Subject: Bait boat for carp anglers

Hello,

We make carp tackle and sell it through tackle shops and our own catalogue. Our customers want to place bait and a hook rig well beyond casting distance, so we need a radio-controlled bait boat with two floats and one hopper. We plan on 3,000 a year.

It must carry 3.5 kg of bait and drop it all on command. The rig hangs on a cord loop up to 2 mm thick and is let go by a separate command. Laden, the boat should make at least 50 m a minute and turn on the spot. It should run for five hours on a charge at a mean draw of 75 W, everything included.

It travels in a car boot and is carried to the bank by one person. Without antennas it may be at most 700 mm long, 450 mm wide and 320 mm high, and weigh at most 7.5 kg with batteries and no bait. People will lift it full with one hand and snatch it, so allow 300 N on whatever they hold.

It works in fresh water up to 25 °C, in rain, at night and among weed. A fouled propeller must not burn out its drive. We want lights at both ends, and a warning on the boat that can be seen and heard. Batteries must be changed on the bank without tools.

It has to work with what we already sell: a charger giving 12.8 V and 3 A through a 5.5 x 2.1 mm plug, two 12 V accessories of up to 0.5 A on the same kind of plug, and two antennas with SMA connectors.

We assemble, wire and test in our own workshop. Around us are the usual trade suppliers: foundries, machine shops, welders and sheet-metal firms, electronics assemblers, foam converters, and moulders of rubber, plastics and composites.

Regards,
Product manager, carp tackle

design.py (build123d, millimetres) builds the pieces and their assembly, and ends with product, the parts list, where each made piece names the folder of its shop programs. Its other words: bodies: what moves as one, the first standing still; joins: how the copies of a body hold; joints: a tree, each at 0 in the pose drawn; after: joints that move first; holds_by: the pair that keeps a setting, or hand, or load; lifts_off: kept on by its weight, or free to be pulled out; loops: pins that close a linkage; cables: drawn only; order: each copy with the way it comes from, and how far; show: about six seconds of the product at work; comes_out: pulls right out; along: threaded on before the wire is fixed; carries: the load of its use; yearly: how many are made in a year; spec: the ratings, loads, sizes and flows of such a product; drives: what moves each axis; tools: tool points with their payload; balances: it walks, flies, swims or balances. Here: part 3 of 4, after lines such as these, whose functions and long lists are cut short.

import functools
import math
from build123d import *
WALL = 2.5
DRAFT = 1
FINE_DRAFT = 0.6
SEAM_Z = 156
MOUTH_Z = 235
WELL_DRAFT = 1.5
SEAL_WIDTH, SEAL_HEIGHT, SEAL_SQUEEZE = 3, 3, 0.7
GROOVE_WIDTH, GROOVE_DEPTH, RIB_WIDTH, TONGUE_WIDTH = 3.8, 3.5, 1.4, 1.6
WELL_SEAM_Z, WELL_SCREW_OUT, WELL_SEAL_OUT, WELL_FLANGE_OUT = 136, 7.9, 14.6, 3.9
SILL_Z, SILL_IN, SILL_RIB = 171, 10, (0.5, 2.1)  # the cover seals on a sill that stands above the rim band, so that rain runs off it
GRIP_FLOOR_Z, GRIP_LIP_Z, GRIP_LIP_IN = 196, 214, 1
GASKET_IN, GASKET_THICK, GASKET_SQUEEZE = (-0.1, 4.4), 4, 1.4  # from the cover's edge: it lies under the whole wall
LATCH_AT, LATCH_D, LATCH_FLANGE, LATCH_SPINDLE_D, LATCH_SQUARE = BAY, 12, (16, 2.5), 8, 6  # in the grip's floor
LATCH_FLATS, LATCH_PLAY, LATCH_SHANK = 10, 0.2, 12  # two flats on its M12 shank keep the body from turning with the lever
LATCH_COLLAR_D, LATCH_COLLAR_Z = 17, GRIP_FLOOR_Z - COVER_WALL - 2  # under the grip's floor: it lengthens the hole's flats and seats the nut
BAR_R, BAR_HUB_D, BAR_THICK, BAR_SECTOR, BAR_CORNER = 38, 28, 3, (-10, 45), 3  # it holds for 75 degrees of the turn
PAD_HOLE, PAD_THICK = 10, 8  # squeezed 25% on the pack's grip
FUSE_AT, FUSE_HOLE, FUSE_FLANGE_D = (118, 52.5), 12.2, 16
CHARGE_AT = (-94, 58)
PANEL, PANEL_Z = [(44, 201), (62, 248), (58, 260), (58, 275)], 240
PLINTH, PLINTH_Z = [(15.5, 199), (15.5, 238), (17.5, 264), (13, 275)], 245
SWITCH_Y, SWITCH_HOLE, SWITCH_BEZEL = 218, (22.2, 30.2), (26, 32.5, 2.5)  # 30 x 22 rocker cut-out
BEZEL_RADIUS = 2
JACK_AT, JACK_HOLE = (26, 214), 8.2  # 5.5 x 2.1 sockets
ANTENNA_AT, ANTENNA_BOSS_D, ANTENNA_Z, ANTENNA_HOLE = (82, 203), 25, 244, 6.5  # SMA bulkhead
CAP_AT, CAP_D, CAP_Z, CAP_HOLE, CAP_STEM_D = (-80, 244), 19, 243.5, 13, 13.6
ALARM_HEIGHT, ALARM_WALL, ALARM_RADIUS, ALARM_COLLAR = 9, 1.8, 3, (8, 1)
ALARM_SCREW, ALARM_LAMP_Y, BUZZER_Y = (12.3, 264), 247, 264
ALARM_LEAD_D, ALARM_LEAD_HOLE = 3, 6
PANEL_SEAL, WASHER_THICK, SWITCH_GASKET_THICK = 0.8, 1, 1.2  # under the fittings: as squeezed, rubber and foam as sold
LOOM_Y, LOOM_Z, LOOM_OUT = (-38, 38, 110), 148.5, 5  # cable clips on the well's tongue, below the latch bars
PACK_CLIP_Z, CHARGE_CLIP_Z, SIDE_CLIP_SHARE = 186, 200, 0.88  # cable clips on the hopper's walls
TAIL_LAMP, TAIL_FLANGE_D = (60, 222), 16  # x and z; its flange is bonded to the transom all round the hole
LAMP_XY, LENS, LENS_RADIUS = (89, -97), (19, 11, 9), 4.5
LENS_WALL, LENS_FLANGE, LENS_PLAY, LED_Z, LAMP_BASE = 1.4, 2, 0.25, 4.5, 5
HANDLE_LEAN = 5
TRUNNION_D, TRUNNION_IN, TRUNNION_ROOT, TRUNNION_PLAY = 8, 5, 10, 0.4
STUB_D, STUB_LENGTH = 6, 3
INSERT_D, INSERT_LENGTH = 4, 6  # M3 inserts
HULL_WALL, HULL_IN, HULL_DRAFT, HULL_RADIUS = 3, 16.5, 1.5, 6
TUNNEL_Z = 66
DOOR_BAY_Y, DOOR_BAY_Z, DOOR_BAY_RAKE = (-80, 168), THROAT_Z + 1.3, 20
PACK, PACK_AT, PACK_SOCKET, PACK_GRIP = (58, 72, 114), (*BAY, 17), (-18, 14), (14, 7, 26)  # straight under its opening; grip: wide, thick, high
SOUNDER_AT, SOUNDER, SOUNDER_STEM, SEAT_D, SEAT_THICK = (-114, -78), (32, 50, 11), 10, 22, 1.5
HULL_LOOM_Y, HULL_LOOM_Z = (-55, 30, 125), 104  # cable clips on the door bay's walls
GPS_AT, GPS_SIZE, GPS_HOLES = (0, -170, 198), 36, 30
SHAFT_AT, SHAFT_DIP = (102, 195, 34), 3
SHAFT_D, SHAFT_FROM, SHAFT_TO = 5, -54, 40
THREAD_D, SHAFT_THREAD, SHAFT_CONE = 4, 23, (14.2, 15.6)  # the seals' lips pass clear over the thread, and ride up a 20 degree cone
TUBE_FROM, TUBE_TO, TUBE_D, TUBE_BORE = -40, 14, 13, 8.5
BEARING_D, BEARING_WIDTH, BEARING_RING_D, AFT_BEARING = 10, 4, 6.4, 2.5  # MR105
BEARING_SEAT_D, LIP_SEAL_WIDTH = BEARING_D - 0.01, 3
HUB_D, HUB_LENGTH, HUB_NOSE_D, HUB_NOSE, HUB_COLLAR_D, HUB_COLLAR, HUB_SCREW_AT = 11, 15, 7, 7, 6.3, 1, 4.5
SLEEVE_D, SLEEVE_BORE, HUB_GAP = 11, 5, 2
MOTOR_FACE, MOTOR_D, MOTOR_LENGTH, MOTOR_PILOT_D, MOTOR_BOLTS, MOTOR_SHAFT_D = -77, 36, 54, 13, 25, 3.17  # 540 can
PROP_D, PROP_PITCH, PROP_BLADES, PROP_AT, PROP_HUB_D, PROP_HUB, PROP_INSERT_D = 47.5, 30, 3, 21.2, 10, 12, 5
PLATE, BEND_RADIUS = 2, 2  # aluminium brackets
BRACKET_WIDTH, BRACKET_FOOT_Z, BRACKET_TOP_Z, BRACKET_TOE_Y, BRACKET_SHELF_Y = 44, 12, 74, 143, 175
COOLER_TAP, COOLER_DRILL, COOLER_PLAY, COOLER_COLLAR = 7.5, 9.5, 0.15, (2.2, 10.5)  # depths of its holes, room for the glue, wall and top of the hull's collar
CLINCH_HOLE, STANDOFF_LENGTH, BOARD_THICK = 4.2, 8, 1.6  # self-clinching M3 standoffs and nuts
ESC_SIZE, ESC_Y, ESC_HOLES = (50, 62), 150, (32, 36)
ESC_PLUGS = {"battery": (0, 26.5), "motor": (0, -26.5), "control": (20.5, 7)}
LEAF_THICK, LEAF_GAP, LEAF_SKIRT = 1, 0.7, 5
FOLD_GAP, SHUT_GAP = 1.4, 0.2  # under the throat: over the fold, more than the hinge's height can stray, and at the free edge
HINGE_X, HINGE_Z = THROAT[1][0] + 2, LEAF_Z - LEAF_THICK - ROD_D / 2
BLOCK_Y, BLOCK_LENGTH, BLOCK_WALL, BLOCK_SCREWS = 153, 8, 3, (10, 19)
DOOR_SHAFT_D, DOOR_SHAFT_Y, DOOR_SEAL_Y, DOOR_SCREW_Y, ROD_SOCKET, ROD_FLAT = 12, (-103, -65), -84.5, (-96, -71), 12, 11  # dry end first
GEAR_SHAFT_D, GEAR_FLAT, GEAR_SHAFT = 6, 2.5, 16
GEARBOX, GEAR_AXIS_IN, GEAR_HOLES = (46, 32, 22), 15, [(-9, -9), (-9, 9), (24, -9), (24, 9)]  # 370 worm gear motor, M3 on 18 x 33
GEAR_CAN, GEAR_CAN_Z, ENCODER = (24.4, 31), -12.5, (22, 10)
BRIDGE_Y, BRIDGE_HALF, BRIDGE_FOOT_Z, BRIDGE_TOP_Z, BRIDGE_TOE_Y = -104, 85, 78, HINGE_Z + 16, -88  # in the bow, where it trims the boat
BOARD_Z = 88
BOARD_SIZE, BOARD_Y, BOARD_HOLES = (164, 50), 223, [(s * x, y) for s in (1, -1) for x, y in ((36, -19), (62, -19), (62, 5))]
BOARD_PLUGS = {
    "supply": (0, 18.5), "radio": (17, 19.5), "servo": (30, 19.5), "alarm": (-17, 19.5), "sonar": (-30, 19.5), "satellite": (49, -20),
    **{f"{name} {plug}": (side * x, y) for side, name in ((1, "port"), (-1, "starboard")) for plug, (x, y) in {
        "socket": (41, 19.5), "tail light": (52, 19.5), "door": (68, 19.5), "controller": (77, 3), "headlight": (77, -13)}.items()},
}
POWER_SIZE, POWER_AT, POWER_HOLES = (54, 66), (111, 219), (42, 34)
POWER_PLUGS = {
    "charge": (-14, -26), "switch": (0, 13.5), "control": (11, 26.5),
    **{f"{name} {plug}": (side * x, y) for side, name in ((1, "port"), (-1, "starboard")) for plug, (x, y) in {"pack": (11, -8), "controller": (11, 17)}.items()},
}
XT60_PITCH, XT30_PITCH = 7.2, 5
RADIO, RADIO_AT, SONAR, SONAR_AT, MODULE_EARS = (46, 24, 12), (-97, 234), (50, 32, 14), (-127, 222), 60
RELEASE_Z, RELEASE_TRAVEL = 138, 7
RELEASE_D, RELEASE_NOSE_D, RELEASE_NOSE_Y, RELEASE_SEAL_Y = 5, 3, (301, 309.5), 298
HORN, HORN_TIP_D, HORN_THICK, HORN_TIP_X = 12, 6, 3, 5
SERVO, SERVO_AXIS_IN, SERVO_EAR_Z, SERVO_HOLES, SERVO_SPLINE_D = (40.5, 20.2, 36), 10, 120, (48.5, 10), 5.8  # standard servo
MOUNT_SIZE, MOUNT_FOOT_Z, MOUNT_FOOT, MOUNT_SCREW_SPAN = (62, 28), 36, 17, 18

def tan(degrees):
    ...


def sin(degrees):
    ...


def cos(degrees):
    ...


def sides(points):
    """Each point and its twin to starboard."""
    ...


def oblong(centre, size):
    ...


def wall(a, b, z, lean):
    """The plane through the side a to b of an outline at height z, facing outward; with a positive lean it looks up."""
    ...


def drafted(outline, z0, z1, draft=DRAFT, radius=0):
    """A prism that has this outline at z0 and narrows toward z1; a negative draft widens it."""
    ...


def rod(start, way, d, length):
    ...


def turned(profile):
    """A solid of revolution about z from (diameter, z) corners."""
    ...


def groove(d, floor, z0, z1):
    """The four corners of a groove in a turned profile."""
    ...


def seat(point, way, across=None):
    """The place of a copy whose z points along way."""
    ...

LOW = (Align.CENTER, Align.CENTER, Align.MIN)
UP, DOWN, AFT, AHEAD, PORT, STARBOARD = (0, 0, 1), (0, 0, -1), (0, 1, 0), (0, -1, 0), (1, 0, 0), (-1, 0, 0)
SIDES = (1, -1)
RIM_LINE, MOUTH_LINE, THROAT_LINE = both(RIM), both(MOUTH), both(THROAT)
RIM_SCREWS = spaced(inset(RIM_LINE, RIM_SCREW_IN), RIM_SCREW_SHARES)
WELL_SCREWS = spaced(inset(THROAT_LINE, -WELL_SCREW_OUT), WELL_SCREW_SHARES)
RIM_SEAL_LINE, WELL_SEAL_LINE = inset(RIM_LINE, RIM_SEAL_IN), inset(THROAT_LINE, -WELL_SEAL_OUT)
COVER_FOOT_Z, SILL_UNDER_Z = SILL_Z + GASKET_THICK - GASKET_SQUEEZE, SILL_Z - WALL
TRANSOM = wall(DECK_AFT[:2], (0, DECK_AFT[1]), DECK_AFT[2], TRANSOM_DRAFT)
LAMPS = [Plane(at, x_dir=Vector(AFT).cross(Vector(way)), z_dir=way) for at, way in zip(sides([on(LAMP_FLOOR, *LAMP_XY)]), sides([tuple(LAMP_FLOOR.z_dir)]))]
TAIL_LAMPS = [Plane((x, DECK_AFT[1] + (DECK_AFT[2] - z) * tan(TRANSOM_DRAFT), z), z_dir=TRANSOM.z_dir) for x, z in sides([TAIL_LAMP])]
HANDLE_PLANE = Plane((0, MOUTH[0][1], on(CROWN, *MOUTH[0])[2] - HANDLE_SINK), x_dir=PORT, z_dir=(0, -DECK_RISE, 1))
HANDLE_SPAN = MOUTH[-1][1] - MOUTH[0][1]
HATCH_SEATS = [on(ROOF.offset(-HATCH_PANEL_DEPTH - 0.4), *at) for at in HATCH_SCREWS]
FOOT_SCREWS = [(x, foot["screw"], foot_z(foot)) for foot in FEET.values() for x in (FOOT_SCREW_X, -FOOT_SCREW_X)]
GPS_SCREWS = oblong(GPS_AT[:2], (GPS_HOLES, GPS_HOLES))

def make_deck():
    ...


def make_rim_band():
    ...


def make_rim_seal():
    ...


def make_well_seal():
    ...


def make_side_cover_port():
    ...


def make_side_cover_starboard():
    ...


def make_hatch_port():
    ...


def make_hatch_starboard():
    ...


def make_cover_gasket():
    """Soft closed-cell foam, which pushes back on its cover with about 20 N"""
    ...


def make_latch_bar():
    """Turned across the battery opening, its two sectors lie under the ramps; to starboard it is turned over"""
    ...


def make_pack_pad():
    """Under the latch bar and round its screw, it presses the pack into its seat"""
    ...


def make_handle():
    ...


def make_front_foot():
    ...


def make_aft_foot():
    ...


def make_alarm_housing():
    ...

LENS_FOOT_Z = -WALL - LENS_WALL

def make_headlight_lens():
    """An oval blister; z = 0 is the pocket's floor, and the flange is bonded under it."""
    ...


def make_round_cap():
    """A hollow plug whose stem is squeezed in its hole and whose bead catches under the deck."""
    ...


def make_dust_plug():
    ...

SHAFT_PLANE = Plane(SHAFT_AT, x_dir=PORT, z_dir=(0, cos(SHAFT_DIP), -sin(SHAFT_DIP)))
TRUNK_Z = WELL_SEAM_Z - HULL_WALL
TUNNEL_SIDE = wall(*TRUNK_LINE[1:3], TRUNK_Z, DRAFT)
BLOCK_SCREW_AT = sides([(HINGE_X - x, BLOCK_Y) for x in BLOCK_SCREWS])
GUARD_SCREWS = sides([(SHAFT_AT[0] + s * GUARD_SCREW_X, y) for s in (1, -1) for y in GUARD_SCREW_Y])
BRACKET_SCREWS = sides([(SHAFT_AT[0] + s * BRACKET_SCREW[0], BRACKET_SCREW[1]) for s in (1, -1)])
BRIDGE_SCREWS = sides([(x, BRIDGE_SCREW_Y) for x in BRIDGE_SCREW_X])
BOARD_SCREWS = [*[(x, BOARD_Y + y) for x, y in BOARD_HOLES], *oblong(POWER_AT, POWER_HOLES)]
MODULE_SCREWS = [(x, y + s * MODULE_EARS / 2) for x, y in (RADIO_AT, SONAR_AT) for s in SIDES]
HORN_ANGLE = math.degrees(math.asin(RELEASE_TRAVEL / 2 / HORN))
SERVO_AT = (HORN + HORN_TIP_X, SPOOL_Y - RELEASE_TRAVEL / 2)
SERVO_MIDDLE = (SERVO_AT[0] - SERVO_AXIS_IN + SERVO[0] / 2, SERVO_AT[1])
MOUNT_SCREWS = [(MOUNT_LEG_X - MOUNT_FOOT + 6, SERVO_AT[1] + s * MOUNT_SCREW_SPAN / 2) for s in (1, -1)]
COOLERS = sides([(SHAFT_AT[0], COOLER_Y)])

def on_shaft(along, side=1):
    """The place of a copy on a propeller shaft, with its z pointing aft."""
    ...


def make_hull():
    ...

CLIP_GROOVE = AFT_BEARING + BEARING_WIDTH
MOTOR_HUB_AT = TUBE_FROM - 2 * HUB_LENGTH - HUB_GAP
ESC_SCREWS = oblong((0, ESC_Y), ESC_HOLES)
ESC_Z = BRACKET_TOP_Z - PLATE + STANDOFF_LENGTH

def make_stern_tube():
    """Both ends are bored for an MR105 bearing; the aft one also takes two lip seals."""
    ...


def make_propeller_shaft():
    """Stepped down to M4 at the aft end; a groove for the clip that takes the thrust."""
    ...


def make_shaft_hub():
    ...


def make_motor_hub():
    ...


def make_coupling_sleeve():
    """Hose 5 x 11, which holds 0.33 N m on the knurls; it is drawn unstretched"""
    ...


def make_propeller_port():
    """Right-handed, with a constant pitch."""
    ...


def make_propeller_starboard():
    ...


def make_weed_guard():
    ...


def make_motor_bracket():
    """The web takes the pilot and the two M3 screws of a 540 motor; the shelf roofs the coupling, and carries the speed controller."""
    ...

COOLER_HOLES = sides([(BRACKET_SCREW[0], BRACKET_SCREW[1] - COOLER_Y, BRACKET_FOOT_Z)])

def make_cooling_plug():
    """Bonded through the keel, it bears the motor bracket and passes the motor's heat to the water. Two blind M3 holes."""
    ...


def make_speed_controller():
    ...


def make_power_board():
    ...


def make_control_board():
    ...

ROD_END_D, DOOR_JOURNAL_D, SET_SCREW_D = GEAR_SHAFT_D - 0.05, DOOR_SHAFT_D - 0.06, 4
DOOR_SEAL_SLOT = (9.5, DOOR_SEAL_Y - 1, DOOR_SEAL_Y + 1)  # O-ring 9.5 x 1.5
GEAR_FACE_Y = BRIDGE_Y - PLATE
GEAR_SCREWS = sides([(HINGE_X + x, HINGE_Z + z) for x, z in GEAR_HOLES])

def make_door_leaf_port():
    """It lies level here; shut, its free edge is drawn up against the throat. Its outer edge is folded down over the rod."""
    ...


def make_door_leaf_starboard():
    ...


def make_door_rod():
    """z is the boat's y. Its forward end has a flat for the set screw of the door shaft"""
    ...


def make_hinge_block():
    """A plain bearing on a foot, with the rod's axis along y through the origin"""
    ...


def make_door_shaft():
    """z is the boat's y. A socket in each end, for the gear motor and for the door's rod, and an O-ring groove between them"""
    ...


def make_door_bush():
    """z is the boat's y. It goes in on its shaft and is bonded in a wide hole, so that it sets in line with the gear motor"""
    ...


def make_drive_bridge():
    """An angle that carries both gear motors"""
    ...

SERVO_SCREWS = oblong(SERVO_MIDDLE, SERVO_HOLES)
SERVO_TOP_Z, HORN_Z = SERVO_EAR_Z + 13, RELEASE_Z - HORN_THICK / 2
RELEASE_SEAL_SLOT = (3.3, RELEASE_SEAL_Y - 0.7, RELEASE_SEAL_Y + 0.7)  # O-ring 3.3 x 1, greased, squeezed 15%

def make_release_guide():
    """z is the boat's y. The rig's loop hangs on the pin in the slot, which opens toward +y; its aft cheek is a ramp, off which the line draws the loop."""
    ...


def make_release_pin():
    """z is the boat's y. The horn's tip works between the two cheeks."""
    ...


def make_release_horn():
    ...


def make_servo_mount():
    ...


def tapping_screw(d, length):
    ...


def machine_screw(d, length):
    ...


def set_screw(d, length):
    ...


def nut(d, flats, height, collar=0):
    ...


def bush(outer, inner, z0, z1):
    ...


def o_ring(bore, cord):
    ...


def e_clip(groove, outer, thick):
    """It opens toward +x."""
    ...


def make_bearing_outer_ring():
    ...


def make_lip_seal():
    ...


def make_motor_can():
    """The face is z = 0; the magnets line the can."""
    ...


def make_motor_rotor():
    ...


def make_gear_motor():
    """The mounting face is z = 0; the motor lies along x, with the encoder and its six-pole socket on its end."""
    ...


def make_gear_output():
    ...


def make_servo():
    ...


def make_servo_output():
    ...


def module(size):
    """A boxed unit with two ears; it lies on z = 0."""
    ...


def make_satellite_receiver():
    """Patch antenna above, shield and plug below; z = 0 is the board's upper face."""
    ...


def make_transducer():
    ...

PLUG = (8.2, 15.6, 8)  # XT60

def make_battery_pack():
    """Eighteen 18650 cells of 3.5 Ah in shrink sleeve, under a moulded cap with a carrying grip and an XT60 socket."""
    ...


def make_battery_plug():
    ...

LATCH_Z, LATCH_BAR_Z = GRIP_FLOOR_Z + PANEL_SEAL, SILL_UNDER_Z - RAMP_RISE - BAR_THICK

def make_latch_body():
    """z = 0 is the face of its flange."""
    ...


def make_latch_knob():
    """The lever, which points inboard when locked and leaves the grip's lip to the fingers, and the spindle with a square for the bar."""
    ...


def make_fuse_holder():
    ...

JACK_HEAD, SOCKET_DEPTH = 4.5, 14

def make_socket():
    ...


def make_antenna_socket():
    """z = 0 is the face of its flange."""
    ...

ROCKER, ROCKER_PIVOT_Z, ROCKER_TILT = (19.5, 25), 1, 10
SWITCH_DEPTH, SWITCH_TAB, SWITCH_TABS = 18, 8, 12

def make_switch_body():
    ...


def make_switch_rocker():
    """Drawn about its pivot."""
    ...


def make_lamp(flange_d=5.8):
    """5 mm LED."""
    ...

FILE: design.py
def make_headlight():
    """Its base is bonded to the lens's flange; the LED, on an upright board in the lens, shines along -y."""
    with BuildPart() as lamp:
        with BuildSketch(Plane.XY.offset(LENS_FOOT_Z)):
            SlotOverall(LENS[0] + LENS_FLANGE, LENS[1] + LENS_FLANGE)
        extrude(amount=-LAMP_BASE)
        add(drafted(oblong((0, BOARD_THICK), (8, BOARD_THICK)), LENS_FOOT_Z, LED_Z + 2.3, 0))
        add(rod((0, 0, LED_Z), AFT, 4, BOARD_THICK))
        with Locations((0, 0, LED_Z)):
            Sphere(2, rotation=(90, 0, 0))
    return lamp.part


def grommet(bore, hole, panel, lip):
    """The panel lies between z = 0 and its thickness."""
    rim = hole + 2 * lip
    return turned([(bore, -lip), (rim - 1, -lip), (rim, -lip / 2), *groove(rim, hole, 0, panel), (rim, panel + lip / 2), (rim - 1, panel + lip), (bore, panel + lip)])


def make_switch_gasket():
    with BuildPart() as gasket:
        with BuildSketch():
            RectangleRounded(*SWITCH_BEZEL[:2], BEZEL_RADIUS)
            Rectangle(SWITCH_HOLE[0] - 0.2, SWITCH_HOLE[1] - 0.2, mode=Mode.SUBTRACT)
        extrude(amount=SWITCH_GASKET_THICK)
    return gasket.part


def make_cable_clip():
    """Its pad lies on z = 0; the cables run along x."""
    with BuildPart() as clip:
        with BuildSketch(Plane.YZ):
            with Locations((0, LOOM_OUT)):
                Circle(4.4)
                Circle(3.2, mode=Mode.SUBTRACT)
                Rectangle(1.5, 5, align=LOW[1:], mode=Mode.SUBTRACT)
        extrude(amount=3, both=True)
        Box(16, 12, 1.5, align=LOW)
    return clip.part


def make_buzzer():
    return turned([(0, 5), (2, 5), (2, 6), (12, 6), (12, 0), (0, 0)])


# ================================================================ places of the copies; of a pair, port comes first
HOME = Location()
HANDLE_PLACE = Location(HANDLE_PLANE) * Rot(0, HANDLE_LEAN, 0)
SHAFT_WAY = tuple(SHAFT_PLANE.z_dir)
SHAFT_UP = tuple(-SHAFT_PLANE.y_dir)
SHAFT_HUBS = [on_shaft(TUBE_FROM, s) * Rot(0, 0, -90) * Rot(180, 0, 0) for s in SIDES]
MOTOR_HUBS = [on_shaft(MOTOR_HUB_AT, s) for s in SIDES]
HUB_SCREWS = [hub * Pos(d / 2 + 3, 0, HUB_SCREW_AT) * Rot(0, 90, 0) for hubs, d in ((SHAFT_HUBS, SHAFT_D), (MOTOR_HUBS, MOTOR_SHAFT_D)) for hub in hubs]
BEARINGS = [on_shaft(along, s) for along in (AFT_BEARING, TUBE_FROM) for s in SIDES]
ESC_POSTS = [(s * SHAFT_AT[0] + x, y) for s in SIDES for x, y in ESC_SCREWS]
SOCKETS = [*sides([(*JACK_AT, PANEL_Z)]), (*CHARGE_AT, SILL_Z)]
SWITCH_Z, FUSE_Z, ANTENNA_FLANGE_Z = PLINTH_Z + PANEL_SEAL, SILL_Z + PANEL_SEAL, ANTENNA_Z - WALL - PANEL_SEAL
PACKS = sides([PACK_AT])
PLUGS = [(x + PACK_SOCKET[0], y + PACK_SOCKET[1], z + PACK[2] + PLUG[2]) for x, y, z in PACKS]
LATCHES = sides([LATCH_AT])
HULL_LOOM_X = TUNNEL_SIDE.origin.X + HULL_WALL / cos(DRAFT) + (TRUNK_Z - HULL_LOOM_Z) * tan(DRAFT)
LOOM_X = WELL_SEAL_LINE[1][0] + TONGUE_WIDTH / 2 + (LOOM_Z - WELL_SEAM_Z - SEAL_HEIGHT + SEAL_SQUEEZE) * tan(FINE_DRAFT)
LEAF_RISE = math.degrees(math.asin((FOLD_GAP - SHUT_GAP) / (HINGE_X - LEAF_GAP)))
SHUT_LEAVES = [Pos(s * HINGE_X, 0, HINGE_Z) * Rot(0, s * LEAF_RISE, 0) * Pos(-s * HINGE_X, 0, -HINGE_Z) for s in SIDES]

def on_hopper(k, share, z):
    """The plane of a clip on the dry side of the hopper's wall number k, with its x along the wall."""
    a, b = (Vector(*corner, z) for corner in MOUTH_LINE[k:k + 2])
    face, at = wall(*MOUTH_LINE[k:k + 2], MOUTH_Z, -WELL_DRAFT).offset(WALL), a + (b - a) * share
    return Plane(at - face.z_dir * (at - face.origin).dot(face.z_dir), x_dir=b - a, z_dir=face.z_dir)


def round_hopper(z):
    """Three clips that lead from the port quarter to the starboard cover."""
    return [on_hopper(2, 0.5, z), on_hopper(3, 0.5, z), on_hopper(4, 1 - SIDE_CLIP_SHARE, z)]


PACK_CLIPS = {1: [on_hopper(1, SIDE_CLIP_SHARE, PACK_CLIP_Z)], -1: round_hopper(PACK_CLIP_Z)}
CHARGE_CLIPS = round_hopper(CHARGE_CLIP_Z)
DECK_CLIPS = [
    *[Plane((s * LOOM_X, y, LOOM_Z), x_dir=AFT, z_dir=(s * cos(FINE_DRAFT), 0, -sin(FINE_DRAFT))) for s in SIDES for y in LOOM_Y],
    *PACK_CLIPS[1], *PACK_CLIPS[-1], *CHARGE_CLIPS,
]
HULL_CLIPS = [Plane((s * HULL_LOOM_X, y, HULL_LOOM_Z), x_dir=AFT, z_dir=(s * cos(DRAFT), 0, sin(DRAFT))) for s in SIDES for y in HULL_LOOM_Y]


def on_door_axis(side, y):
    """The place of a copy on a door's axis, with its z pointing aft and its x down, where a driver reaches the set screws."""
    return seat((side * HINGE_X, y, HINGE_Z), AFT, DOWN)


def upright(points, z=None):
    return [Pos(*at[:2], at[2] if z is None else z) for at in points]


def inverted(points, z):
    return [seat((*at[:2], z), DOWN, PORT) for at in points]


def turned_over(at, z, thick):
    """The places of a flat piece and of its twin to starboard."""
    return [Pos(*at, z), Pos(-at[0], at[1], z + thick) * Rot(0, 180, 0)]


if __name__ == "__main__":
    screw_29, screw_22 = tapping_screw(2.9, 9.5), tapping_screw(2.2, 6.5)
    m3x6, m3x8, m3x10, m4x8, alarm_screw = machine_screw(3, 6), machine_screw(3, 8), machine_screw(3, 10), machine_screw(4, 8), tapping_screw(2.2, 13)
    servo_nut, small_clip, dust_plug = nut(3, 5.5, 2.4, 1.6), e_clip(3.2, 7, 0.6), make_dust_plug()
    socket_seal, antenna_seal, cable_clip = bush(10, 8, 0, WASHER_THICK), bush(9, 6.35, -WASHER_THICK, 0), make_cable_clip()
    standoff, handle_insert = bush(CLINCH_HOLE, 3, 0, STANDOFF_LENGTH), bush(INSERT_D, 3, -INSERT_LENGTH, 0)
    latch_body, latch_knob, latch_bar, latch_seal = make_latch_body(), make_latch_knob(), make_latch_bar(), bush(LATCH_FLANGE[0], LATCH_D, 0, WASHER_THICK)
    pack_pad, fuse_seal, cooling_plug = make_pack_pad(), bush(FUSE_FLANGE_D, 12, 0, WASHER_THICK), make_cooling_plug()
    gasket, lens, headlight, tail_light = make_cover_gasket(), make_headlight_lens(), make_headlight(), make_lamp(TAIL_FLANGE_D)
    socket, socket_nut, fuse_holder, panel_nut = make_socket(), nut(8, 13, 4), make_fuse_holder(), nut(12, 18, 6)
    antenna, antenna_washer, antenna_nut = make_antenna_socket(), bush(10, 6.4, 0, 0.6), nut(6.35, 8, 2)
    tube, shaft, outer_ring, inner_ring = make_stern_tube(), make_propeller_shaft(), make_bearing_outer_ring(), bush(BEARING_RING_D, SHAFT_D, 0, BEARING_WIDTH)
    lip_seal, shaft_hub, motor_hub, sleeve = make_lip_seal(), make_shaft_hub(), make_motor_hub(), make_coupling_sleeve()
    hub_screw, door_screw, drive_nut, lock_nut = set_screw(3, 3), set_screw(SET_SCREW_D, 4), nut(4, 7, 3.2), nut(4, 7, 3.2, 1.8)
    propeller_insert, guard = bush(PROP_INSERT_D, THREAD_D, -PROP_HUB, 0), make_weed_guard()
    can, rotor, bracket, controller = make_motor_can(), make_motor_rotor(), make_motor_bracket(), make_speed_controller()
    door_rod, block, door_shaft, door_bush = make_door_rod(), make_hinge_block(), make_door_shaft(), make_door_bush()
    door_seal, friction_ring = o_ring(DOOR_SEAL_SLOT[0], 1.5), o_ring(STUB_D, 1.5)
    gear_motor, gear_output, pack, plug = make_gear_motor(), make_gear_output(), make_battery_pack(), make_battery_plug()
    assembly = Compound(children=[
        HOME * make_hull(),  # Hull-1
        HOME * make_deck(),  # Deck-1
        HOME * make_rim_band(),  # Rim band-1
        Pos(0, 0, SEAM_Z) * make_rim_seal(),  # Rim seal-1
        Pos(0, 0, WELL_SEAM_Z) * make_well_seal(),  # Well seal-1
        *[place * screw_29 for place in inverted(RIM_SCREWS, SEAM_Z - HULL_WALL)],  # Rim screw
        *[place * screw_29 for place in inverted(WELL_SCREWS, TRUNK_Z)],  # Well screw
        HOME * make_side_cover_port(),  # Side cover port-1
        HOME * make_side_cover_starboard(),  # Side cover starboard-1
        HOME * make_hatch_port(),  # Hatch port-1
        HOME * make_hatch_starboard(),  # Hatch starboard-1
        *[place * screw_29 for place in upright(sides(HATCH_SEATS))],  # Hatch screw
        *[place * gasket for place in turned_over((0, 0), SILL_Z, GASKET_THICK)],  # Cover gasket
        *[place * latch_seal for place in upright(LATCHES, GRIP_FLOOR_Z)],  # Latch seal
        *[place * latch_body for place in upright(LATCHES, LATCH_Z)],  # Latch body
        *[seat((*at, LATCH_Z), UP, way) * latch_knob for at, way in zip(LATCHES, (PORT, STARBOARD))],  # Latch knob
        *[place * panel_nut for place in upright(LATCHES, LATCH_COLLAR_Z - 6)],  # Latch nut
        *[place * latch_bar for place in turned_over(LATCH_AT, LATCH_BAR_Z, BAR_THICK)],  # Latch bar
        *[place * m4x8 for place in inverted(LATCHES, LATCH_BAR_Z)],  # Latch screw
        *[place * pack_pad for place in upright(LATCHES, LATCH_BAR_Z - PAD_THICK)],  # Pack pad
        HANDLE_PLACE * make_handle(),  # Handle-1
        *[HANDLE_PLACE * seat((0, y, 0), AFT) * friction_ring for y in (-TRUNNION_IN - 1, HANDLE_SPAN + TRUNNION_IN + 1)],  # Friction ring
        HOME * make_front_foot(),  # Front foot-1
        HOME * make_aft_foot(),  # Aft foot-1
        *[place * handle_insert for place in upright(FOOT_SCREWS)],  # Handle insert
        *[place * Pos(0, 0, 1.8) * m3x8 for place in upright(FOOT_SCREWS)],  # Handle screw
        *[Location(plane) * lens for plane in LAMPS],  # Headlight lens
        *[Location(plane) * headlight for plane in LAMPS],  # Headlight
        *[Location(plane.offset(-WALL - 1)) * tail_light for plane in TAIL_LAMPS],  # Tail light
        HOME * make_alarm_housing(),  # Alarm housing-1
        Pos(0, ALARM_LAMP_Y, PLINTH_Z + ALARM_HEIGHT - ALARM_WALL - 1) * make_lamp(),  # Alarm lamp-1
        Pos(0, ALARM_LAMP_Y, PLINTH_Z - WALL) * grommet(ALARM_LEAD_D, ALARM_LEAD_HOLE, WALL, 1.5),  # Alarm grommet-1
        Pos(0, BUZZER_Y, PLINTH_Z) * make_buzzer(),  # Buzzer-1
        *[place * alarm_screw for place in upright(sides([ALARM_SCREW]), PLINTH_Z + ALARM_HEIGHT - 1.2)],  # Alarm screw
        Pos(0, SWITCH_Y, PLINTH_Z) * make_switch_gasket(),  # Switch gasket-1
        Pos(0, SWITCH_Y, SWITCH_Z) * make_switch_body(),  # Main switch-1
        Pos(0, SWITCH_Y, SWITCH_Z + ROCKER_PIVOT_Z) * Rot(ROCKER_TILT, 0, 0) * make_switch_rocker(),  # Switch rocker-1
        *[place * socket_seal for place in upright(SOCKETS)],  # Socket seal
        *[place * Pos(0, 0, PANEL_SEAL) * socket for place in upright(SOCKETS)],  # Power socket
        *[place * Pos(0, 0, -WALL - 4) * socket_nut for place in upright(SOCKETS)],  # Socket nut
        *[place * Pos(0, 0, PANEL_SEAL + JACK_HEAD) * dust_plug for place in upright(SOCKETS[1:])],  # Dust plug
        Pos(*CAP_AT, CAP_Z) * make_round_cap(),  # Round cap-1
        *[place * antenna_seal for place in upright(sides([ANTENNA_AT]), ANTENNA_Z - WALL)],  # Antenna seal
        *[place * antenna for place in upright(sides([ANTENNA_AT]), ANTENNA_FLANGE_Z)],  # Antenna socket
        *[place * antenna_washer for place in upright(sides([ANTENNA_AT]), ANTENNA_Z)],  # Antenna washer
        *[place * antenna_nut for place in upright(sides([ANTENNA_AT]), ANTENNA_Z + 0.6)],  # Antenna nut
        *[place * fuse_seal for place in upright(sides([FUSE_AT]), SILL_Z)],  # Fuse seal
        *[place * fuse_holder for place in upright(sides([FUSE_AT]), FUSE_Z)],  # Fuse holder
        *[place * panel_nut for place in upright(sides([FUSE_AT]), SILL_UNDER_Z - 6)],  # Fuse nut
        *[Location(plane) * cable_clip for plane in DECK_CLIPS + HULL_CLIPS],  # Cable clip
        Pos(*GPS_AT) * make_satellite_receiver(),  # Satellite receiver-1
        *[place * screw_22 for place in inverted(GPS_SCREWS, GPS_AT[2] - BOARD_THICK)],  # Satellite screw
        *[on_shaft(0, s) * tube for s in SIDES],  # Stern tube
        *[on_shaft(0, s) * shaft for s in SIDES],  # Propeller shaft
        *[place * outer_ring for place in BEARINGS],  # Bearing outer ring
        *[place * inner_ring for place in BEARINGS],  # Bearing inner ring
        *[on_shaft(CLIP_GROOVE, s) * small_clip for s in SIDES],  # Shaft clip
        *[on_shaft(TUBE_TO - k * LIP_SEAL_WIDTH, s) * lip_seal for k in (2, 1) for s in SIDES],  # Shaft seal
        *[place * shaft_hub for place in SHAFT_HUBS],  # Shaft hub
        *[place * motor_hub for place in MOTOR_HUBS],  # Motor hub
        *[place * hub_screw for place in HUB_SCREWS],  # Hub screw
        *[on_shaft(TUBE_FROM - HUB_LENGTH - HUB_GAP / 2, s) * sleeve for s in SIDES],  # Coupling sleeve
        *[on_shaft(MOTOR_FACE, s) * can for s in SIDES],  # Drive motor
        *[on_shaft(MOTOR_FACE, s) * rotor for s in SIDES],  # Drive rotor
        *[on_shaft(MOTOR_FACE + PLATE, s) * Pos(k * MOTOR_BOLTS / 2, 0, 0) * m3x6 for s in SIDES for k in SIDES],  # Motor screw
        *[Pos(s * SHAFT_AT[0], 0, 0) * bracket for s in SIDES],  # Motor bracket
        *[place * cooling_plug for place in upright(COOLERS, 0)],  # Cooling plug
        *[place * m3x8 for place in upright(BRACKET_SCREWS, BRACKET_FOOT_Z + PLATE)],  # Bracket screw
        *[place * standoff for place in upright(ESC_POSTS, ESC_Z - STANDOFF_LENGTH)],  # Controller standoff
        *[Pos(s * SHAFT_AT[0], ESC_Y, ESC_Z) * controller for s in SIDES],  # Speed controller
        *[place * m3x6 for place in upright(ESC_POSTS, ESC_Z + BOARD_THICK)],  # Controller screw
        *[on_shaft(PROP_AT - 3.2, s) * drive_nut for s in SIDES],  # Drive nut
        on_shaft(PROP_AT + PROP_HUB / 2, 1) * make_propeller_port(),  # Propeller port-1
        on_shaft(PROP_AT + PROP_HUB / 2, -1) * make_propeller_starboard(),  # Propeller starboard-1
        *[on_shaft(PROP_AT + PROP_HUB, s) * propeller_insert for s in SIDES],  # Propeller insert
        *[on_shaft(PROP_AT + PROP_HUB, s) * lock_nut for s in SIDES],  # Lock nut
        *[Pos(s * SHAFT_AT[0], 0, 0) * guard for s in SIDES],  # Weed guard
        *[place * screw_29 for place in inverted(GUARD_SCREWS, TUNNEL_Z - WALL)],  # Guard screw
        SHUT_LEAVES[0] * make_door_leaf_port(),  # Door leaf port-1
        SHUT_LEAVES[1] * make_door_leaf_starboard(),  # Door leaf starboard-1
        *[on_door_axis(s, 0) * door_rod for s in SIDES],  # Door rod
        *[Pos(s * HINGE_X, BLOCK_Y, HINGE_Z) * Rot(0, 0, 90 - 90 * s) * block for s in SIDES],  # Hinge block
        *[place * screw_29 for place in inverted(BLOCK_SCREW_AT, DOOR_BAY_Z - BLOCK_WALL)],  # Block screw
        *[on_door_axis(s, 0) * door_shaft for s in SIDES],  # Door shaft
        *[on_door_axis(s, 0) * door_bush for s in SIDES],  # Door bush
        *[on_door_axis(s, DOOR_SEAL_Y) * door_seal for s in SIDES],  # Door seal
        *[on_door_axis(s, y) * Pos(GEAR_FLAT + 4, 0, 0) * Rot(0, 90, 0) * door_screw for y in DOOR_SCREW_Y for s in SIDES],  # Door screw
        HOME * make_drive_bridge(),  # Drive bridge-1
        *[place * screw_29 for place in upright(BRIDGE_SCREWS, BRIDGE_FOOT_Z + PLATE)],  # Bridge screw
        *[seat((s * HINGE_X, GEAR_FACE_Y, HINGE_Z), AFT, (s, 0, 0)) * gear_motor for s in SIDES],  # Gear motor
        *[on_door_axis(s, GEAR_FACE_Y) * gear_output for s in SIDES],  # Gear output
        *[seat((x, BRIDGE_Y, z), AFT) * m3x6 for x, z in GEAR_SCREWS],  # Gear screw
        Pos(*RADIO_AT, BOARD_Z) * Rot(0, 0, 90) * module(RADIO),  # Radio receiver-1
        Pos(*SONAR_AT, BOARD_Z) * Rot(0, 0, 90) * module(SONAR),  # Sonar transmitter-1
        *[place * screw_29 for place in upright(MODULE_SCREWS, BOARD_Z + 2)],  # Module screw
        Pos(0, BOARD_Y, BOARD_Z) * make_control_board(),  # Control board-1
        Pos(*POWER_AT, BOARD_Z) * make_power_board(),  # Power board-1
        *[place * screw_29 for place in upright(BOARD_SCREWS, BOARD_Z + BOARD_THICK)],  # Board screw
        seat((0, 0, RELEASE_Z), AFT, PORT) * make_release_guide(),  # Release guide-1
        seat((0, 0, RELEASE_Z), AFT, PORT) * make_release_pin(),  # Release pin-1
        seat((0, RELEASE_SEAL_Y, RELEASE_Z), AFT) * o_ring(RELEASE_SEAL_SLOT[0], 1),  # Release seal-1
        Pos(*SERVO_AT, HORN_Z) * Rot(0, 0, 180 - HORN_ANGLE) * make_release_horn(),  # Release horn-1
        Pos(*SERVO_AT, HORN_Z + HORN_THICK) * m3x8,  # Horn screw-1
        HOME * make_servo(),  # Servo-1
        Pos(*SERVO_AT, HORN_Z) * Rot(0, 0, 180 - HORN_ANGLE) * make_servo_output(),  # Servo output-1
        *[place * m3x10 for place in upright(SERVO_SCREWS, SERVO_EAR_Z + 2.5)],  # Servo screw
        *[place * Rot(0, 0, 30) * servo_nut for place in inverted(SERVO_SCREWS, SERVO_EAR_Z - PLATE)],  # Servo nut
        HOME * make_servo_mount(),  # Servo mount-1
        *[place * screw_29 for place in upright(MOUNT_SCREWS, MOUNT_FOOT_Z + PLATE)],  # Mount screw
        Pos(*SOUNDER_AT, SOUNDER[2]) * bush(SEAT_D, SOUNDER_STEM, 0, SEAT_THICK),  # Transducer seat-1
        Pos(*SOUNDER_AT, SOUNDER[2] + 0.3) * make_transducer(),  # Transducer-1
        Pos(*SOUNDER_AT, SOUNDER[2] + SEAT_THICK + HULL_WALL) * nut(10, 16, 5),  # Transducer nut-1
        *[place * pack for place in upright(PACKS)],  # Battery pack
        *[place * plug for place in upright(PLUGS)],  # Battery plug
    ])


# ================================================================ wiring: all of it
RED, BLACK, GREY, BLUE, COAX = "red rubber", "black rubber", "grey rubber", "blue rubber", "#b98a5a plastic"
POWER_D, MOTOR_WIRE_D, LEAD_D, LOOM_D = 2.8, 2.4, 2, 3  # 2.5 mm2, 1.5 mm2, two to four cores, six cores
BEND = 3.3  # diameters
LOOP_Z, LOOP_Y = (126, 146, 166), (184, 250)  # the three layers of a service loop, and its two ends
FUSE_TAB_Z, CHARGE_TAB_Z = FUSE_Z - 20, SILL_Z + PANEL_SEAL - SOCKET_DEPTH
DECK_LANE_X, HULL_LANE_X = LOOM_X + LOOM_OUT, HULL_LOOM_X + LOOM_OUT


def cable(d, finish, *way):
    """Straight runs between the corners of its way, joined by arcs."""
    points = [Vector(p) for p in way]
    runs = [(b - a).normalized() for a, b in zip(points, points[1:])]
    through = [(points[0], runs[0])]
    for corner, u, v in zip(points[1:], runs, runs[1:]):
        setback = BEND * d * tan(u.get_angle(v) / 2)
        through += [(corner - u * setback, u), (corner + v * setback, v)]
    through.append((points[-1], runs[-1]))
    return {"d": d, "finish": finish, "through": [["boat", [round(c, 2) for c in at], [round(c, 3) for c in run]] for at, run in through]}


def rising(x, y, z, to_z):
    return [(x, y, z), (x, y, to_z)]


def from_board(plug, to_z=LOOP_Z[0], pin=0):
    x, y = BOARD_PLUGS[plug]
    return rising(x + pin, BOARD_Y + y, BOARD_Z + BOARD_THICK, to_z)


def from_power(plug, to_z=LOOP_Z[0], pin=(0, 0)):
    x, y = POWER_PLUGS[plug]
    return rising(POWER_AT[0] + x + pin[0], POWER_AT[1] + y + pin[1], BOARD_Z + BOARD_THICK, to_z)


def from_controller(side, plug, to_z, pin=0):
    x, y = ESC_PLUGS[plug]
    return rising(side * SHAFT_AT[0] + x + pin, ESC_Y + y, ESC_Z + BOARD_THICK, to_z)


def from_pack(side, pole):
    """Straight up from the plug, by 10 mm."""
    x, y, z = PLUGS[side < 0]
    return rising(x + 1.5 * pole, y + pole * XT60_PITCH / 2, z + PLUG[2], z + PLUG[2] + 10)


def looped(start, front=LOOP_Y[0], aside=0):
    """The service loop of a deck lead: forward, up, aft and up again."""
    x, (low, middle, high) = start[-1][0] + aside, LOOP_Z
    return [*start, (x, front, low), (x, front, middle), (x, LOOP_Y[1], middle), (x, LOOP_Y[1], high)]


def into(way):
    return way[::-1]


def clipped(clips, up):
    """Through each of a row of clips on the hopper, so far above its middle, and round the corners between them."""
    lanes = [Axis(clip.offset(LOOM_OUT).origin + Vector(0, 0, up), clip.x_dir) for clip in clips]
    turns = [a.intersect(Plane(b.position, z_dir=b.direction.cross(Vector(UP)))) for a, b in zip(lanes, lanes[1:])]
    return [lanes[0].position - lanes[0].direction * 16, *turns, lanes[-1].position + lanes[-1].direction * 16]


def side_cables(s, name):
    """What each side has."""
    def at(*way):
        return [(s * x, y, z) for x, y, z in way]

    def pack_lead(pole):
        """From the power board through its clips on the hopper; the starboard leads cross behind it."""
        start = looped(from_power(f"{name} pack", pin=(-s * pole * XT60_PITCH / 2, 0)))
        x, way = start[-1][0], clipped(PACK_CLIPS[s], 1.5 * pole)
        return [*start, (x, 200, LOOP_Z[2]), *(into(way) if s > 0 else [(76, 150 + 2 * pole, PACK_CLIP_Z + 1.5 * pole), *way])]

    (fuse_x, fuse_y), lamp, tail, high = FUSE_AT, LAMPS[s < 0], TAIL_LAMPS[s < 0], LOOP_Z[2]
    tab = SHAFT_PLANE.offset(MOTOR_FACE - MOTOR_LENGTH - 6).origin
    gear_x, gear_y = HINGE_X + GEARBOX[0] - GEAR_AXIS_IN + GEAR_CAN[1] + ENCODER[1], GEAR_FACE_Y + GEAR_CAN_Z
    plus, minus = from_pack(s, 1), from_pack(s, -1)
    drop_x, drop_z = s * fuse_x - 16, plus[-1][2]
    feed = [(137, 224), (137, 186)] if s > 0 else [(85, 226), (85, 195), (-84, 195)]
    return [
        cable(POWER_D, RED, *plus, (drop_x, 41, drop_z), (drop_x, 41, 116), *into(at(*rising(*FUSE_AT, FUSE_Z - 36, 116)))),
        cable(POWER_D, RED, *pack_lead(1), *at((fuse_x, 80, FUSE_TAB_Z), (fuse_x, fuse_y + 5, FUSE_TAB_Z))),
        cable(POWER_D, BLACK, *pack_lead(-1), (minus[0][0] - 8, 76, 128), (minus[0][0] - 8, 41, 128), (minus[0][0] - 8, 41, drop_z), *into(minus)),
        *[cable(MOTOR_WIRE_D, colour, *from_power(f"{name} controller", 119 + 1.5 * pole, (-s * pole * XT30_PITCH / 2, 0)), *[(*xy, 119 + 1.5 * pole) for xy in feed],
                *into(from_controller(s, "battery", 119 + 1.5 * pole, pole * XT30_PITCH / 2))) for pole, colour in ((1, RED), (-1, BLACK))],
        cable(LEAD_D, GREY, *from_board(f"{name} controller", 110), *at((82, 176, 110)), *into(from_controller(s, "control", 108))),
        *[cable(MOTOR_WIRE_D, colour, *from_controller(s, "motor", 100, 2.5 * pole), *[(s * SHAFT_AT[0] + 14 * pole, y, z) for y, z in ((49.5, 100), (49.5, tab.Z), (tab.Y, tab.Z))])
          for pole, colour in ((1, RED), (-1, BLUE))],
        cable(LOOM_D, GREY, *from_board(f"{name} door", 114), *at((HULL_LANE_X, 180, 114), (HULL_LANE_X, 150, HULL_LOOM_Z + 1.55), (HULL_LANE_X, -80, HULL_LOOM_Z + 1.55),
              (gear_x + 16, -92, HINGE_Z), (gear_x + 16, gear_y, HINGE_Z), (gear_x, gear_y, HINGE_Z))),
        cable(LEAD_D, BLACK, *looped(from_board(f"{name} headlight")), *at((77, 190, high), (DECK_LANE_X, 150, LOOM_Z + 1.4), (DECK_LANE_X, -64, LOOM_Z + 1.4)),
              lamp.offset(-35).origin, lamp.offset(LENS_FOOT_Z - LAMP_BASE).origin),
        cable(LEAD_D, BLACK, *looped(from_board(f"{name} tail light")), *at((56, 200, high), (56, 200, 190)), tail.offset(-20).origin, tail.offset(-WALL - 5).origin),
        cable(LEAD_D, BLACK, *looped(from_board(f"{name} socket")), *at((41, 196, high), (41, 196, 190)), *into(at(*rising(*JACK_AT, PANEL_Z + PANEL_SEAL - SOCKET_DEPTH, 196)))),
    ]


SERVO_END = (SERVO_MIDDLE[0] + SERVO[0] / 2, SERVO_AT[1], SERVO_EAR_Z - 18)
GPS_PLUG = (0, GPS_AT[1] + GPS_SIZE / 2, GPS_AT[2] - 4)
SWITCH_TAB_Z, RADIO_TOP_Z, SONAR_TOP_Z = SWITCH_Z - SWITCH_DEPTH - SWITCH_TAB, BOARD_Z + RADIO[2], BOARD_Z + SONAR[2]

# Rails
#   Battery, 11.1 V (12.6 V full): two 3S6P packs with their own protection, each through a 15 A fuse to an XT60 of the power board, in 2.5 mm2.
#     There each has an ideal diode (LTC4412 and MOSFET): no current passes from pack to pack, whatever their charge, and one alone will drive the boat.
#     Behind the diodes the main switch (XT60, 2.5 mm2) cuts every drive. The board's ground plane is the common return: each wire has a contact of its own.
#   Charging, 12.8 V 3 A: the capped socket under the starboard cover feeds the power board (VH plug), through a resettable 4 A fuse and a Schottky diode to each pack.
#     The diodes leave the socket dead, and block a reversed charger.
#   +12V, 3.5 A: from the power board (VH plugs) through the control board's resettable fuse. +5V, 3 A: its TPS5430.
#   +13V, 1 A, for the accessory sockets: a boost converter (TPS55340) on the control board, fed from +12V, which follows the packs.
# Loads
#   Drive motors, 4 A rated, 8 A peak: a speed controller each (MOSFET bridge, XT30 plugs, 1.5 mm2), on a throttle lead from the control board.
#     It reads the motor's current on a shunt through an INA180, cuts it after 2 s over 4.5 A or at once over 8 A, and tries again after 10 s; a resettable 6 A fuse backs that up.
#   Door gear motors, 0.35 A, and their encoders: a DRV8871 and two inputs of the controller each (six-pole PH plug). It opens a door by count, and shuts it against the throat.
#     The current is limited to 0.43 A (1.25 N m) for opening and to 0.14 A (0.3 N m, 13 N on a finger) for shutting the empty door; the worm holds the bait.
#     A door that stalls short of its count opens again.
#   Rig servo, 0.4 A, 1 A peak: +5V and a pulse output (PH plug). Radio receiver (PH plug) and satellite receiver (ZH plug): +5V and a serial port each.
#   Sonar transmitter, 0.13 A: +12V (ZH plug); its transducer comes with its own lead. Radio and sonar each have a coaxial lead to an SMA socket.
#   Headlights, tail lights, alarm lamp, buzzer and the two accessory sockets: low-side AO3400A switches (PH and XH plugs).
#     Each accessory socket is fed from +13V through a resettable 0.5 A fuse, a 1 ohm resistor and a blocking diode of its own, which leave it 12 V at 0.5 A.
# Plugs of one series and pin count have the same pin-out, so that no swapped lead does harm.
# Every lead from the deck has a service loop and a plug in the hull: the deck is propped 150 above its seat while they are plugged in.
#   The loops fold in the stern. Forward of them the leads run in clips, and the motor brackets' shelves roof the couplings.
# A lead of several cores is drawn as one cable, and the plugs on the boards are left undrawn
CABLES = [
    *side_cables(1, "port"), *side_cables(-1, "starboard"),
    *[cable(POWER_D, RED, *looped(from_power("switch", pin=(0, end * XT60_PITCH / 2)), aside=3 * end), (POWER_AT[0] - 14, 216 + 3 * end, 176 + 2 * end), (60, 216 + 3 * end, 186),
            *into(rising(0, SWITCH_Y + end * SWITCH_TABS / 2, SWITCH_TAB_Z, 186))) for end in (1, -1)],
    *[cable(MOTOR_WIRE_D, colour, *from_power("control", 117 - 1.5 * pole, (-2 * pole, 0)), *[(x, 251, 117 - 1.5 * pole) for x in (84, 20)],
            *into(from_board("supply", 117 - 1.5 * pole, -2 * pole))) for pole, colour in ((1, RED), (-1, BLACK))],
    *[cable(MOTOR_WIRE_D, colour, *looped(from_power("charge", pin=(-2 * pole, 0)), LOOP_Y[0] - 8, -8), (88 - 2 * pole, 205, LOOP_Z[2]), (76, 150, CHARGE_CLIP_Z + 1.3 * pole), *clipped(CHARGE_CLIPS, 1.3 * pole),
            *into([*rising(CHARGE_AT[0] - 1.5 * pole, CHARGE_AT[1], CHARGE_TAB_Z, 140), (CHARGE_AT[0] - 1.5 * pole, 90, 140)])) for pole, colour in ((1, RED), (-1, BLACK))],
    *[cable(1.2, colour, *from_board("servo", 108 - k, k), (44, 250, 108 - k), (72 + k, 250, 108 - k), (72 + k, SERVO_END[1] + k, SERVO_END[2]), Vector(SERVO_END) + (0, k, 0)) for k, colour in ((-2, BLACK), (0, RED), (2, GREY))],
    cable(LEAD_D, GREY, *from_board("radio", 108), (-10, 252, 112), *into(rising(RADIO_AT[0], RADIO_AT[1] + 18, RADIO_TOP_Z, 112))),
    cable(LEAD_D, BLACK, *from_board("sonar", 110), (-60, 234, 110), *into(rising(SONAR_AT[0] + 8, SONAR_AT[1], SONAR_TOP_Z, 112))),
    cable(ALARM_LEAD_D, BLACK, *looped(from_board("alarm")), (-17, 204, LOOP_Z[2]), (-17, 204, 194), *into(rising(0, ALARM_LAMP_Y, PLINTH_Z + ALARM_HEIGHT - ALARM_WALL - 5, 194))),
    cable(1, BLACK, (0, ALARM_LAMP_Y + 0.3, PLINTH_Z + 3.5), (0, BUZZER_Y - 6, PLINTH_Z + 3.5)),
    cable(MOTOR_WIRE_D, GREY, *looped(from_board("satellite"), aside=-3), (46, 195, LOOP_Z[2]), (DECK_LANE_X, 150, LOOM_Z - 1.2), (DECK_LANE_X, -85, LOOM_Z - 1.2), (0, -120, GPS_PLUG[2]), GPS_PLUG),
    *[cable(1.8, COAX, *looped(rising(*start, LOOP_Z[0])), (start[0], 188, LOOP_Z[2] + 4), *into(rising(s * ANTENNA_AT[0], ANTENNA_AT[1], ANTENNA_FLANGE_Z - 10, 198)))
      for s, start in ((1, (RADIO_AT[0], RADIO_AT[1] + 6, RADIO_TOP_Z)), (-1, (SONAR_AT[0], SONAR_AT[1] + 15, SONAR_TOP_Z)))],
    cable(LOOM_D, BLACK, *rising(*SOUNDER_AT, SOUNDER[2] + 14.3, HULL_LOOM_Z - 1.55), *[(-HULL_LANE_X, y, HULL_LOOM_Z - 1.55) for y in (-78, 140)], (SONAR_AT[0], 180, 116),
          *into(rising(SONAR_AT[0], SONAR_AT[1] - 15, SONAR_TOP_Z, 116))),
]


# ================================================================ the product
def made(name, material, finish, **more):
    return {name: {"folder": name.lower().replace(" ", "_"), "material": material, "finish": finish, **more}}


def bought(names, what, finish="stainless steel", **more):
    return {name: {"bought": what, "finish": finish, **more} for name in names.split(", ")}


def thread(d, pitch, start, end, male=False):
    return {"male": male, "d": d, "pitch": pitch, "from": list(start), "to": list(end)}


def copies(name, first, last=None):
    """Name-first to Name-last; with one number."""
    return [f"{name}-{k}" for k in (range(first, last + 1) if last else range(1, first + 1))]


def put(names, way=None, travel=20, **more):
    return {"put": names.split(", ") if isinstance(names, str) else names, **({"from": list(way), "travel": travel} if way else {}), **more}


def group(name, steps, way=None, travel=20, **more):
    return [{"group": name, "steps": steps}, put([f"@{name}"], way, travel, **more)]


def back(way):
    return [-v for v in way]


GLOSS, SATIN, RUBBER, STEEL = "#0c0d12 plastic", "#2a2c31 plastic", "#1b1c20 rubber", "stainless steel"
GEAR_MOTOR = "worm gear motor 370 with Hall encoder, 12 V 4 W, 500:1, 12 rpm, self-locking"
LATCH = "sealed quarter-turn latch with lever handle and detent, M12 x 1 with flats 10 apart, grip 31"
BEARING = "stainless ball bearing MR105-2RS, 5 x 10 x 4"
PAIRS = [(1, 1, "port"), (2, -1, "starboard")]  # number of the copy, side, name
CLIPS_ON_DECK, CLIPS_IN_HULL = copies("Cable clip", len(DECK_CLIPS)), copies("Cable clip", len(DECK_CLIPS) + 1, len(DECK_CLIPS + HULL_CLIPS))


def propeller_steps(n, side, name):
    shaft_steps = [put(f"Propeller shaft-{n}"), put(f"Shaft clip-{n}", STARBOARD, 8), put(f"Bearing inner ring-{n}, Bearing outer ring-{n}", back(SHAFT_WAY), 65)]
    motor_steps = [
        put(f"Motor bracket-{n}"), put(copies("Controller standoff", 4 * n - 3, 4 * n), DOWN, 10), put(f"Drive motor-{n}, Drive rotor-{n}", back(SHAFT_WAY), 25),
        put(copies("Motor screw", 2 * n - 1, 2 * n), SHAFT_WAY), put(f"Motor hub-{n}", SHAFT_WAY), put(f"Hub screw-{n + 2}", PORT, 6),
    ]
    return [
        put(f"Cooling plug-{n}", DOWN), put(f"Stern tube-{n}", SHAFT_WAY, 50),
        *group(f"{name} shaft", shaft_steps, SHAFT_WAY, 75),
        put(f"Bearing inner ring-{n + 2}, Bearing outer ring-{n + 2}", back(SHAFT_WAY), 22),
        put(f"Shaft seal-{n}", SHAFT_WAY, 35), put(f"Shaft seal-{n + 2}", SHAFT_WAY, 35),
        put(f"Shaft hub-{n}", back(SHAFT_WAY)), put(f"Hub screw-{n}", SHAFT_UP, 6), put(f"Coupling sleeve-{n}", back(SHAFT_WAY), 10),
        *group(f"{name} motor", motor_steps, path=[[-8 * v for v in SHAFT_WAY], [0, 0, 160]]),
        put(copies("Bracket screw", 2 * n - 1, 2 * n), UP), put(f"Speed controller-{n}", UP), put(copies("Controller screw", 4 * n - 3, 4 * n), UP),
        put(f"Drive nut-{n}", SHAFT_WAY, 25),
        *group(f"{name} propeller", [put(f"Propeller insert-{n}"), put(f"Propeller {name}-1", SHAFT_WAY, 15)], SHAFT_WAY, 22),
        put(f"Lock nut-{n}", SHAFT_WAY, 10), put(f"Weed guard-{n}", DOWN, 70), put(copies("Guard screw", 4 * n - 3, 4 * n), DOWN),
    ]


def door_drive_steps(n, side, name):
    return [
        put(f"Gear motor-{n}, Gear output-{n}", AHEAD), put(copies("Gear screw", 4 * n - 3, 4 * n), AFT),
        *group(f"{name} door shaft", [put(f"Door shaft-{n}"), put(f"Door seal-{n}", AHEAD, 22), put(f"Door bush-{n}", AFT, 30)], AFT), put(f"Door screw-{n}", DOWN, 6),
    ]


def door_steps(n, side, name):
    """In the open door bay, from below."""
    return [
        *group(f"{name} door", [put(f"Door rod-{n}"), put(f"Door leaf {name}-1", UP)], path=[[0, ROD_SOCKET, 0], [0, 0, -130]]),
        put(f"Hinge block-{n}", path=[[0, BLOCK_LENGTH + 1, 0], [0, 0, -130]]), put(copies("Block screw", 2 * n - 1, 2 * n), DOWN), put(f"Door screw-{n + 2}", DOWN, 6),
    ]


def cover_steps(n, side, name):
    """The pack goes down through its opening. The cover goes on with its latch open, the bar lying along the opening, and is locked by a quarter turn."""
    steps = [
        put(f"Side cover {name}-1"), put(f"Latch seal-{n}", UP), put(f"Latch body-{n}, Latch knob-{n}", UP, 45), put(f"Latch nut-{n}", DOWN, 30),
        put(f"Latch bar-{n}", DOWN), put(f"Latch screw-{n}", DOWN), put(f"Pack pad-{n}", DOWN),
        put(f"Hatch {name}-1", UP), put(copies("Hatch screw", 2 * n - 1, 2 * n), UP),
    ]
    return [put(f"Battery pack-{n}", UP, 220), put(f"Battery plug-{n}", UP, 40), put(f"Cover gasket-{n}", UP, 80), *group(f"{name} cover", steps, UP, 90)]


DECK_STEPS = [
    put("Deck-1"), put(copies("Handle insert", 4), UP, 10),
    *group("handle", [put("Handle-1"), put("Friction ring-1", back(HANDLE_PLANE.y_dir), 5), put("Friction ring-2", HANDLE_PLANE.y_dir, 5)], UP, 30),
    put("Front foot-1, Aft foot-1", UP), put(copies("Handle screw", 4), UP),
    *[put(f"{part}-{n + 1}", back(plane.z_dir), 15) for n, plane in enumerate(LAMPS) for part in ("Headlight lens", "Headlight")],
    put(copies("Tail light", 2), back(TRANSOM.z_dir), 10), put("Switch gasket-1", UP), put("Main switch-1, Switch rocker-1", UP, 30),
    put(copies("Socket seal", 3), UP), put(copies("Power socket", 3), UP), put(copies("Socket nut", 3), DOWN, 15), put("Dust plug-1, Dust plug-2, Round cap-1", UP, 10),
    put(copies("Antenna seal", 2), DOWN), put(copies("Antenna socket", 2), DOWN), put(copies("Antenna washer", 2), UP), put(copies("Antenna nut", 2), UP),
    put(copies("Fuse seal", 2), UP), put(copies("Fuse holder", 2), UP, 40), put(copies("Fuse nut", 2), DOWN, 40), put("Buzzer-1", UP), put("Alarm grommet-1", UP, 8),
    *group("alarm", [put("Alarm housing-1"), put("Alarm lamp-1", DOWN, 15)], UP), put(copies("Alarm screw", 2), UP),
    put("Satellite receiver-1", DOWN), put(copies("Satellite screw", 4), DOWN),
    *[put([clip], path=[list(plane.z_dir * 12), [0, 0, -100]]) for clip, plane in zip(CLIPS_ON_DECK, DECK_CLIPS)],
]
BRIDGE_STEPS = [put("Drive bridge-1"), *[step for twin in PAIRS for step in door_drive_steps(*twin)]]

product = {
    "name": "Radio-controlled bait boat",
    "yearly": 3000,
    "balances": True,  # it swims
    "pieces": {
        **made("Hull", "ABS", GLOSS), **made("Deck", "ABS", GLOSS), **made("Rim band", "rubber EPDM", RUBBER),
        **made("Rim seal", "silicone", "grey rubber"), **made("Well seal", "silicone", "grey rubber"),
        **made("Side cover port", "ABS", GLOSS), **made("Side cover starboard", "ABS", GLOSS),
        **made("Hatch port", "ABS", GLOSS), **made("Hatch starboard", "ABS", GLOSS),
        **made("Cover gasket", "foam", "black foam"), **made("Latch bar", "stainless steel 304", STEEL), **made("Pack pad", "foam", "black foam"),
        **made("Handle", "PA6-GF30", SATIN), **made("Front foot", "PA6-GF30", GLOSS), **made("Aft foot", "PA6-GF30", GLOSS),
        **made("Headlight lens", "PC", "clear"), **made("Alarm housing", "ABS", GLOSS),
        **made("Round cap", "rubber EPDM", "black rubber"), **made("Dust plug", "rubber EPDM", "black rubber"),
        **made("Stern tube", "stainless steel 303", STEEL),
        **made("Cooling plug", "aluminium 6061-T6", "aluminium", threads=[thread(3, 0.5, (x, y, z), (x, y, z - COOLER_TAP)) for x, y, z in COOLER_HOLES]),
        **made("Propeller shaft", "stainless steel 316", STEEL, threads=[thread(THREAD_D, 0.7, (0, 0, SHAFT_TO), (0, 0, SHAFT_TO - SHAFT_THREAD), True)]),
        **made("Shaft hub", "brass C360", "brass"), **made("Motor hub", "brass C360", "brass"), **made("Coupling sleeve", "rubber NBR", "red rubber"),
        **made("Propeller port", "PA6-GF30", "black plastic"), **made("Propeller starboard", "PA6-GF30", "black plastic"), **made("Weed guard", "PP", "black plastic"),
        **made("Motor bracket", "aluminium 5052-H32", "aluminium"), **made("Drive bridge", "aluminium 5052-H32", "aluminium"), **made("Servo mount", "aluminium 5052-H32", "aluminium"),
        **made("Speed controller", "FR4", "green plastic"), **made("Control board", "FR4", "green plastic"), **made("Power board", "FR4", "green plastic"),
        **made("Door leaf port", "stainless steel 304", STEEL), **made("Door leaf starboard", "stainless steel 304", STEEL),
        **made("Door rod", "stainless steel 304", STEEL), **made("Hinge block", "acetal (POM)", "black plastic"),
        **made("Door shaft", "stainless steel 303", STEEL), **made("Door bush", "brass C360", "brass"),
        **made("Release guide", "brass C360", "brass"), **made("Release pin", "stainless steel 303", STEEL), **made("Release horn", "acetal (POM)", "white plastic"),
        **bought("Rim screw, Well screw, Hatch screw, Guard screw, Block screw, Bridge screw, Mount screw, Module screw, Board screw", "TAPPING 2.9x9.5"),
        **bought("Satellite screw", "TAPPING 2.2x6.5"), **bought("Alarm screw", "TAPPING 2.2x13"),
        **bought("Motor screw, Controller screw, Gear screw", "ISO7045 M3x6"),
        **bought("Servo screw", "ISO7045 M3x10"), **bought("Servo nut", "ISO10511 M3"),
        **bought("Handle screw, Horn screw, Bracket screw", "ISO7045 M3x8"), **bought("Latch screw", "ISO7045 M4x8"),
        **bought("Hub screw", "ISO4026 M3x3"), **bought("Door screw", "ISO4026 M4x4"),
        **bought("Drive nut", "ISO4032 M4"), **bought("Lock nut", "ISO10511 M4"), **bought("Socket nut", "ISO4035 M8x1"),
        **bought("Fuse nut, Latch nut", "ISO4035 M12x1"), **bought("Transducer nut", "ISO4035 M10"),
        **bought("Handle insert", "INSERT M3x6", "brass"), **bought("Propeller insert", "INSERT M4x12", "brass"),
        **bought("Controller standoff", "STANDOFF M3x8"), **bought("Shaft clip", "DIN6799 3.2", flexible=True),
        **bought("Friction ring", "ORING 6x1.5", "black rubber", material="rubber NBR"), **bought("Door seal", "ORING 9.5x1.5", "black rubber", material="rubber NBR"),
        **bought("Release seal", "ORING 3.3x1", "black rubber", material="rubber NBR"),
        **bought("Bearing outer ring", BEARING, grams=0.9), **bought("Bearing inner ring", BEARING, grams=0.35),
        **bought("Latch body", LATCH, "black plastic", material="PA6-GF30", grams=3, threads=[thread(LATCH_D, 1, (0, 0, 0), (0, 0, -LATCH_SHANK), True)]),
